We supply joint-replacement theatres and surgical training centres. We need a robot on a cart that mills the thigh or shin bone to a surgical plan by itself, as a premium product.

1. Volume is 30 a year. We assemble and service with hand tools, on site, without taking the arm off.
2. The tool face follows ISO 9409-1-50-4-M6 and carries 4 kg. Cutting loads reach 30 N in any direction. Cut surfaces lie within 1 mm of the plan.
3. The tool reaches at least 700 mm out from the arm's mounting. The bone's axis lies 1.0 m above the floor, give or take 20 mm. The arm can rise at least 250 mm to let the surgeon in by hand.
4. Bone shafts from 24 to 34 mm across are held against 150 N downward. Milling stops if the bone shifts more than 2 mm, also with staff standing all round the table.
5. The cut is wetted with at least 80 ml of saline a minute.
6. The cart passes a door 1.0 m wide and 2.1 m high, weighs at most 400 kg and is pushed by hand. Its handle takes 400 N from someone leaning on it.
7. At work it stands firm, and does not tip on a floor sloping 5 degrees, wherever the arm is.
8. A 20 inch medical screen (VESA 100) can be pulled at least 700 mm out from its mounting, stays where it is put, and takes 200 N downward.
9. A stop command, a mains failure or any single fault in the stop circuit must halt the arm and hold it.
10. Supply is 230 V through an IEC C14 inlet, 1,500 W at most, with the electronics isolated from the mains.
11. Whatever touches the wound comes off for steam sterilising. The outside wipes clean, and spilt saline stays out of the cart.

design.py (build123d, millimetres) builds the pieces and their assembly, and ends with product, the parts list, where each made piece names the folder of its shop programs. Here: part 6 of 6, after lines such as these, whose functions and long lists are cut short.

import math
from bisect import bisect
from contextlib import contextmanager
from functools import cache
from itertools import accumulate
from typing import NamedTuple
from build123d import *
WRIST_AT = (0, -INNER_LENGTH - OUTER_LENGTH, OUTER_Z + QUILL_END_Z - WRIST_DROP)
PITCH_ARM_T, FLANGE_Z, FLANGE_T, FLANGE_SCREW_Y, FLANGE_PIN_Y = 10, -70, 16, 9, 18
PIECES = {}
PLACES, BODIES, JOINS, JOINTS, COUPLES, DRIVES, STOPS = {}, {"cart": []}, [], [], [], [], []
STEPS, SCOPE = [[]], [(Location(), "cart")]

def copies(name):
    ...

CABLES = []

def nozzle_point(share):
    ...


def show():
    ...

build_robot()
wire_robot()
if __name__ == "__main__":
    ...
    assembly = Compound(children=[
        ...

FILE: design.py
        *copies("Plate boss"),  # Plate boss
        *copies("Rack plate"),  # Rack plate
        *copies("Harness tab"),  # Harness tab
        *copies("Top plate"),  # Top plate
        *copies("Cable clip 8"),  # Cable clip 8
        *copies("Screw M4x6"),  # Screw M4x6
        *copies("Cable clip 6"),  # Cable clip 6
        *copies("Cable clip 4"),  # Cable clip 4
        *copies("Castor plate"),  # Castor plate
        *copies("Castor fork"),  # Castor fork
        *copies("Castor wheel"),  # Castor wheel
        *copies("Screw M8x20"),  # Screw M8x20
        *copies("Floor jack"),  # Floor jack
        *copies("Floor foot"),  # Floor foot
        *copies("Screw M6x20"),  # Screw M6x20
        *copies("Ballast plate"),  # Ballast plate
        *copies("Screw M8x120"),  # Screw M8x120
        *copies("Mast grommet"),  # Mast grommet
        *copies("Dowel 5x12"),  # Dowel 5x12
        *copies("Dowel 5x10"),  # Dowel 5x10
        *copies("Lift shelf"),  # Lift shelf
        *copies("Screw M8x30"),  # Screw M8x30
        *copies("Lift rail"),  # Lift rail
        *copies("Rail block"),  # Rail block
        *copies("Stop block"),  # Stop block
        *copies("Screw M6x25"),  # Screw M6x25
        *copies("Buffer"),  # Buffer
        *copies("Limit switch"),  # Limit switch
        *copies("Switch nut"),  # Switch nut
        *copies("Carriage plate"),  # Carriage plate
        *copies("Stop dog"),  # Stop dog
        *copies("Screw M6x30"),  # Screw M6x30
        *copies("Carriage cheek"),  # Carriage cheek
        *copies("Cover bar"),  # Cover bar
        *copies("Screw M6x16"),  # Screw M6x16
        *copies("Lift screw"),  # Lift screw
        *copies("Lift nut"),  # Lift nut
        *copies("Nut bracket"),  # Nut bracket
        *copies("Screw bearing housing"),  # Screw bearing housing
        *copies("Screw bearing core"),  # Screw bearing core
        *copies("Lock nut"),  # Lock nut
        *copies("Lift motor"),  # Lift motor
        *copies("Lift motor output"),  # Lift motor output
        *copies("Screw M6x40"),  # Screw M6x40
        *copies("Harness bar"),  # Harness bar
        *copies("Screw M5x12"),  # Screw M5x12
        *copies("Isolation transformer"),  # Isolation transformer
        *copies("Backup battery"),  # Backup battery

        *copies("Drive supply"),  # Drive supply
        *copies("Logic supply"),  # Logic supply
        *copies("Drive contactor"),  # Drive contactor
        *copies("Second contactor"),  # Second contactor
        *copies("Lift amplifier"),  # Lift amplifier
        *copies("Cutter console"),  # Cutter console
        *copies("Fuse block"),  # Fuse block
        *copies("Control computer"),  # Control computer
        *copies("Monitor computer"),  # Monitor computer
        *copies("Jack controller"),  # Jack controller
        *copies("Earth lock washer"),  # Earth lock washer
        *copies("Earth lug"),  # Earth lug
        *copies("Board spacer"),  # Board spacer
        *copies("Safety board"),  # Safety board
        *copies("Button screw M3x6"),  # Button screw M3x6
        *copies("Rear panel"),  # Rear panel
        *copies("Fan"),  # Fan
        *copies("Button screw M4x12"),  # Button screw M4x12
        *copies("Cable gland"),  # Cable gland
        *copies("Gland nut"),  # Gland nut
        *copies("Data socket"),  # Data socket
        *copies("Stop button"),  # Stop button
        *copies("Stop button nut"),  # Stop button nut
        *copies("Jack switch"),  # Jack switch
        *copies("Jack switch nut"),  # Jack switch nut
        *copies("Mains inlet"),  # Mains inlet
        *copies("Button screw M4x8"),  # Button screw M4x8
        *copies("Irrigation pump"),  # Irrigation pump
        *copies("Pendant holster"),  # Pendant holster
        *copies("Button screw M4x6"),  # Button screw M4x6
        *copies("Lead hook"),  # Lead hook
        *copies("Drip sill"),  # Drip sill
        *copies("Fan hood"),  # Fan hood
        *copies("Button screw M5x10"),  # Button screw M5x10
        *copies("Pendant"),  # Pendant
        *copies("Front deck"),  # Front deck
        *copies("Rear deck"),  # Rear deck
        *copies("Button screw M4x10"),  # Button screw M4x10
        *copies("Deck spine"),  # Deck spine
        *copies("Insert M4"),  # Insert M4
        *copies("Screw M4x20"),  # Screw M4x20
        *copies("Handle rail"),  # Handle rail
        *copies("Handle grip"),  # Handle grip
        *copies("Front column cover"),  # Front column cover
        *copies("Rear column cover"),  # Rear column cover
        *copies("Screw M8x35"),  # Screw M8x35
        *copies("Inner link"),  # Inner link
        *copies("Shoulder housing"),  # Shoulder housing
        *copies("Shoulder stator"),  # Shoulder stator
        *copies("Shoulder rotor shaft"),  # Shoulder rotor shaft
        *copies("Bearing 6807 inner ring"),  # Bearing 6807 inner ring
        *copies("Bearing 6807 outer ring"),  # Bearing 6807 outer ring
        *copies("Shoulder magnet ring"),  # Shoulder magnet ring
        *copies("Shoulder lid"),  # Shoulder lid
        *copies("Bearing 6806 inner ring"),  # Bearing 6806 inner ring
        *copies("Bearing 6806 outer ring"),  # Bearing 6806 outer ring
        *copies("Shoulder brake"),  # Shoulder brake
        *copies("Shoulder brake disc"),  # Shoulder brake disc
        *copies("Shoulder gear case"),  # Shoulder gear case
        *copies("Shoulder flexspline"),  # Shoulder flexspline
        *copies("Shoulder wave generator"),  # Shoulder wave generator
        *copies("Shoulder cable tube"),  # Shoulder cable tube
        *copies("Shoulder encoder head"),  # Shoulder encoder head
        *copies("Shoulder motor encoder disc"),  # Shoulder motor encoder disc
        *copies("Shoulder output encoder disc"),  # Shoulder output encoder disc
        *copies("Shoulder encoder cap"),  # Shoulder encoder cap
        *copies("Screw M3x45"),  # Screw M3x45
        *copies("Bearing 6704 inner ring"),  # Bearing 6704 inner ring
        *copies("Bearing 6704 outer ring"),  # Bearing 6704 outer ring
        *copies("Screw M6x35"),  # Screw M6x35
        *copies("Shoulder neck"),  # Shoulder neck
        *copies("Dowel 4x10"),  # Dowel 4x10
        *copies("Screw M8x25"),  # Screw M8x25
        *copies("Servo drive"),  # Servo drive
        *copies("Screw M3x8"),  # Screw M3x8
        *copies("Beam lid"),  # Beam lid
        *copies("Screw M5x16"),  # Screw M5x16
        *copies("Brake board"),  # Brake board
        *copies("Drum cover"),  # Drum cover
        *copies("Right hood"),  # Right hood
        *copies("Right tail cover"),  # Right tail cover
        *copies("Left hood"),  # Left hood
        *copies("Left tail cover"),  # Left tail cover
        *copies("Screw M4x16"),  # Screw M4x16
        *copies("Head plate"),  # Head plate
        *copies("Screw M8x40"),  # Screw M8x40
        *copies("Front column lid"),  # Front column lid
        *copies("Rear column lid"),  # Rear column lid
        *copies("Outer link"),  # Outer link
        *copies("Elbow housing"),  # Elbow housing
        *copies("Elbow stator"),  # Elbow stator
        *copies("Elbow rotor shaft"),  # Elbow rotor shaft
        *copies("Elbow magnet ring"),  # Elbow magnet ring
        *copies("Elbow lid"),  # Elbow lid
        *copies("Bearing 6805 inner ring"),  # Bearing 6805 inner ring
        *copies("Bearing 6805 outer ring"),  # Bearing 6805 outer ring
        *copies("Elbow brake"),  # Elbow brake
        *copies("Elbow brake disc"),  # Elbow brake disc
        *copies("Elbow gear case"),  # Elbow gear case
        *copies("Elbow flexspline"),  # Elbow flexspline
        *copies("Elbow wave generator"),  # Elbow wave generator
        *copies("Elbow cable tube"),  # Elbow cable tube
        *copies("Elbow encoder head"),  # Elbow encoder head
        *copies("Elbow motor encoder disc"),  # Elbow motor encoder disc
        *copies("Elbow output encoder disc"),  # Elbow output encoder disc
        *copies("Elbow encoder cap"),  # Elbow encoder cap
        *copies("Screw M3x40"),  # Screw M3x40
        *copies("Bearing 6703 inner ring"),  # Bearing 6703 inner ring
        *copies("Bearing 6703 outer ring"),  # Bearing 6703 outer ring
        *copies("Screw M5x30"),  # Screw M5x30
        *copies("Elbow neck"),  # Elbow neck
        *copies("Spline nut ring"),  # Spline nut ring
        *copies("Spline nut"),  # Spline nut
        *copies("Roll motor pillar"),  # Roll motor pillar
        *copies("Screw M5x20"),  # Screw M5x20
        *copies("Roll nut pulley"),  # Roll nut pulley
        *copies("Ring scale"),  # Ring scale
        *copies("Motor plate"),  # Motor plate
        *copies("Roll motor"),  # Roll motor
        *copies("Roll motor shaft"),  # Roll motor shaft
        *copies("Screw M4x12"),  # Screw M4x12
        *copies("Roll motor pulley"),  # Roll motor pulley
        *copies("Set screw M4x6"),  # Set screw M4x6
        *copies("Washer M5"),  # Washer M5
        *copies("Roll belt"),  # Roll belt
        *copies("Dowel 5x16"),  # Dowel 5x16
        *copies("Diamond pin 5x16"),  # Diamond pin 5x16
        *copies("Nut bridge"),  # Nut bridge
        *copies("Scale reader"),  # Scale reader
        *copies("Screw M3x16"),  # Screw M3x16
        *copies("Quill motor pillar"),  # Quill motor pillar
        *copies("Head stay"),  # Head stay
        *copies("Quill shaft"),  # Quill shaft
        *copies("Screw nut ring"),  # Screw nut ring
        *copies("Screw nut"),  # Screw nut
        *copies("Quill nut pulley"),  # Quill nut pulley
        *copies("Quill motor"),  # Quill motor
        *copies("Quill motor shaft"),  # Quill motor shaft
        *copies("Quill motor pulley"),  # Quill motor pulley
        *copies("Quill belt"),  # Quill belt
        *copies("Stop collar"),  # Stop collar
        *copies("Quill buffer"),  # Quill buffer
        *copies("Set screw M5x10"),  # Set screw M5x10
        *copies("Nose trim"),  # Nose trim
        *copies("Insert M3"),  # Insert M3
        *copies("Light board"),  # Light board
        *copies("Button screw M3x8"),  # Button screw M3x8
        *copies("Status lens"),  # Status lens
        *copies("Screw M8x60"),  # Screw M8x60
        *copies("Right head cover"),  # Right head cover
        *copies("Left head cover"),  # Left head cover
        *copies("Wrist body"),  # Wrist body
        *copies("Pitch housing"),  # Pitch housing
        *copies("Pitch stator"),  # Pitch stator
        *copies("Pitch rotor shaft"),  # Pitch rotor shaft
        *copies("Bearing 6803 inner ring"),  # Bearing 6803 inner ring
        *copies("Bearing 6803 outer ring"),  # Bearing 6803 outer ring
        *copies("Pitch magnet ring"),  # Pitch magnet ring
        *copies("Pitch lid"),  # Pitch lid
        *copies("Bearing 6802 inner ring"),  # Bearing 6802 inner ring
        *copies("Bearing 6802 outer ring"),  # Bearing 6802 outer ring
        *copies("Pitch brake"),  # Pitch brake
        *copies("Pitch brake disc"),  # Pitch brake disc
        *copies("Pitch gear case"),  # Pitch gear case
        *copies("Pitch flexspline"),  # Pitch flexspline
        *copies("Pitch wave generator"),  # Pitch wave generator
        *copies("Pitch cable tube"),  # Pitch cable tube
        *copies("Pitch encoder head"),  # Pitch encoder head
        *copies("Pitch motor encoder disc"),  # Pitch motor encoder disc
        *copies("Pitch output encoder disc"),  # Pitch output encoder disc
        *copies("Pitch encoder cap"),  # Pitch encoder cap
        *copies("Bearing MR128 inner ring"),  # Bearing MR128 inner ring
        *copies("Bearing MR128 outer ring"),  # Bearing MR128 outer ring
        *copies("Screw M4x30"),  # Screw M4x30
        *copies("Tool flange"),  # Tool flange
        *copies("Dowel 6x12"),  # Dowel 6x12
        *copies("Force sensor"),  # Force sensor
        *copies("Pitch arm"),  # Pitch arm
        *copies("Quill clamp"),  # Quill clamp
        *copies("Wrist cover"),  # Wrist cover
        *copies("Screw M3x12"),  # Screw M3x12
        *copies("Cutter holder"),  # Cutter holder
        *copies("Tool plate"),  # Tool plate
        *copies("Cutter motor"),  # Cutter motor
        *copies("Cutter spindle"),  # Cutter spindle
        *copies("Set screw M5x6"),  # Set screw M5x6
        *copies("Cutter sleeve"),  # Cutter sleeve
        *copies("Bearing R133 inner ring"),  # Bearing R133 inner ring
        *copies("Bearing R133 outer ring"),  # Bearing R133 outer ring
        *copies("Bearing spacer"),  # Bearing spacer
        *copies("Sleeve seal"),  # Sleeve seal
        *copies("Sleeve base"),  # Sleeve base
        *copies("Set screw M3x3"),  # Set screw M3x3
        *copies("Irrigation nozzle"),  # Irrigation nozzle
        *copies("Cutter"),  # Cutter
        *copies("Boom pin"),  # Boom pin
        *copies("Screw M8x16"),  # Screw M8x16
        *copies("Stop pin 8x24"),  # Stop pin 8x24
        *copies("First boom link"),  # First boom link
        *copies("Boom bush"),  # Boom bush
        *copies("Wave washer"),  # Wave washer
        *copies("Boom cap"),  # Boom cap
        *copies("Button screw M6x16"),  # Button screw M6x16
        *copies("Stop pin 6x20"),  # Stop pin 6x20
        *copies("Second boom link"),  # Second boom link
        *copies("Third boom link"),  # Third boom link
        *copies("Shim ring"),  # Shim ring
        *copies("Clamp lever"),  # Clamp lever
        *copies("Tilt stem"),  # Tilt stem
        *copies("Tilt plate"),  # Tilt plate
        *copies("Stop pin 4x32"),  # Stop pin 4x32
        *copies("Monitor"),  # Monitor
        *copies("Monitor screen"),  # Monitor screen
        *copies("Front cover"),  # Front cover
        *copies("Button screw M5x8"),  # Button screw M5x8
        *copies("Cover grommet 8"),  # Cover grommet 8
        *copies("Cover grommet 6"),  # Cover grommet 6
        *copies("Right base cover"),  # Right base cover
        *copies("Right side panel"),  # Right side panel
        *copies("Button screw M5x12"),  # Button screw M5x12
        *copies("Large washer"),  # Large washer
        *copies("Button screw M6x12"),  # Button screw M6x12
        *copies("Left base cover"),  # Left base cover
        *copies("Left side panel"),  # Left side panel
        *copies("Cutter socket"),  # Cutter socket
        *copies("Front plate"),  # Front plate
        *copies("Digitizer shelf"),  # Digitizer shelf
        *copies("Fixator bar"),  # Fixator bar
        *copies("Fixator flange"),  # Fixator flange
        *copies("Bar plug"),  # Bar plug
        *copies("Cross clamp"),  # Cross clamp
        *copies("Clamp cap"),  # Clamp cap
        *copies("Screw M8x50"),  # Screw M8x50
        *copies("Fixator post"),  # Fixator post
        *copies("Lower jaw"),  # Lower jaw
        *copies("Test bone"),  # Test bone
        *copies("Upper jaw"),  # Upper jaw
        *copies("Knob screw"),  # Knob screw
        *copies("Hinge cup"),  # Hinge cup
        *copies("Screw M4x25"),  # Screw M4x25
        *copies("Hinge case"),  # Hinge case
        *copies("Hinge shaft"),  # Hinge shaft
        *copies("Set screw M6x6"),  # Set screw M6x6
        *copies("Hinge knuckle"),  # Hinge knuckle
        *copies("Arm hub"),  # Arm hub
        *copies("Set screw M6x12"),  # Set screw M6x12
        *copies("Upper digitizer tube"),  # Upper digitizer tube
        *copies("Tube plug"),  # Tube plug
        *copies("Lower digitizer tube"),  # Lower digitizer tube
        *copies("Set screw M6x16"),  # Set screw M6x16
        *copies("Stylus"),  # Stylus
        *copies("Mount spacer"),  # Mount spacer
        *copies("Pod mount"),  # Pod mount
        *copies("Screw M5x40"),  # Screw M5x40
        *copies("Pod bracket"),  # Pod bracket
        *copies("Button screw M5x20"),  # Button screw M5x20
        *copies("Pod lever"),  # Pod lever
        *copies("Button screw M4x16"),  # Button screw M4x16
        *copies("Right pod"),  # Right pod
        *copies("Probe body"),  # Probe body
        *copies("Probe sleeve"),  # Probe sleeve
        *copies("Probe inner sleeve"),  # Probe inner sleeve
        *copies("Probe rod"),  # Probe rod
        *copies("Probe tip"),  # Probe tip
        *copies("Set screw M3x4"),  # Set screw M3x4
        *copies("Set screw M4x5"),  # Set screw M4x5
        *copies("Left pod"),  # Left pod
    ])
    product = {
        "name": "Orthopedic milling robot on a cart",
        "yearly": 30,
        "pieces": {name: PIECES[name][2] for name in PLACES},
        "bodies": BODIES,
        "joins": JOINS,
        "joints": JOINTS,
        "stops": STOPS,
        "couples": COUPLES,
        "drives": DRIVES,
        "tools": [{"on": "Tool flange-1", "at": list(Vector(WRIST_AT) + Vector(0, 0, FLANGE_Z)), "payload_kg": 4}],
        "order": STEPS[0],
        # Mains 230 V 6.5 A: inlet with breaker, isolation transformer, both supplies; frame and rear panel each have an earth wire and a stud of their own.
        # 48 V 19 A, by the supply's current limit: drive supply, both contactors in series, fuse block; from there the lift amplifier (10 A fuse), the cutter console (5 A) and the arm's 8 mm power lead (15 A, 2 x 2.5 mm2).
        # The supply starts softly once both contactors are shut, so that they do not close onto the drives' capacitors.
        # 24 V 13 A: logic supply, backup unit, fuse block; from there the safety board (5 A), the fan (1 A), the monitor computer (5 A), the control computer with the monitor (7.5 A, 2 x 1 mm2) and the jack controller (7.5 A).
        # The safety board fuses the arm's logic (2 A) and all brakes (3 A). The brakes' 24 V passes the second pole of both contactors, so every stop sets them.
        # The arm's 6 mm lead (4 x 0.5 mm2 and a screened pair) takes logic, brake supply and bus from the safety board to both brake boards.
        # Each of the five arm drives (10 A, 30 A peak) has one 7 mm lead from a plug of its own on a brake board: 48 V (10 A fuse, 2 x 1 mm2), 24 V, bus, release line and brake coil.
        # Shoulder: the drive in the inner link's tail; motor and brake by an 8 mm lead (4 x 1.5 + 2 x 0.34 mm2; 8 A, 25 A peak), both encoders by a screened 5 mm lead.
        # Elbow and pitch: the lower and upper left drive on the head stay; motor and brake by a 7 mm (3 x 0.75 + 2 x 0.25 mm2) and a 5 mm lead (3 x 0.34 + 2 x 0.14 mm2), both encoders by a screened 5 mm lead each.
        # Roll and quill: the lower and upper right drive; motor, brake and encoder by a 7 mm hybrid lead each, and the axis's own scale reader on the second encoder input.
        # Force sensor: a 3 mm lead to the sensor plug of the head's brake board; both computers read it on the bus. Status strip: the pitch drive's output.
        # Lift motor, brake, encoder and both limit switches: lift amplifier, by the 8 mm and 4 mm leads; its bus and brake supply come from the safety board.
        # Cutter motor and irrigation pump: cutter console. Digitizer and bone monitors: monitor computer, 5 V. Floor jacks and their switch: jack controller, 4 mm leads.
        # Stop circuit: two channels, each through one contact of the stop button, one of the pendant's switch, a watchdog, a mains relay and a force-guided relay to a contactor of its own.
        # The two mains relays sit on the safety board. The transformer's output feeds their 230 V coils, which are kept 8 mm clear of the board's 24 V side.
        # The mirror contacts of relays and contactors are read back before each start; a third relay enables the cutter. The pendant's 4 m lead also carries its supply and the bus.
        # The plan is loaded into the control computer through the network socket on the rear panel.
        "cables": CABLES,
        "show": show(),
        "spec": {"grams": 330000, "volts": 230, "watts": 1500, "mates": [["Tilt plate-1", "VESA 100"], ["Force sensor-1", "PCD 50"]],
                 "loads": [{"on": "Cutter-1", "newtons": 30, "way": [1, 0, 0]}, {"on": "Lower jaw-1", "newtons": 150, "way": [0, 0, -1]},
                           {"on": "Monitor-1", "newtons": 200, "way": [0, 0, -1]}, {"on": "Handle grip-1", "newtons": 400, "way": [0, 0, -1]}],
                 "flows": [{"of": "water", "in": nozzle_point(0.05), "out": nozzle_point(0.97), "bore": 0.7}]},
    }
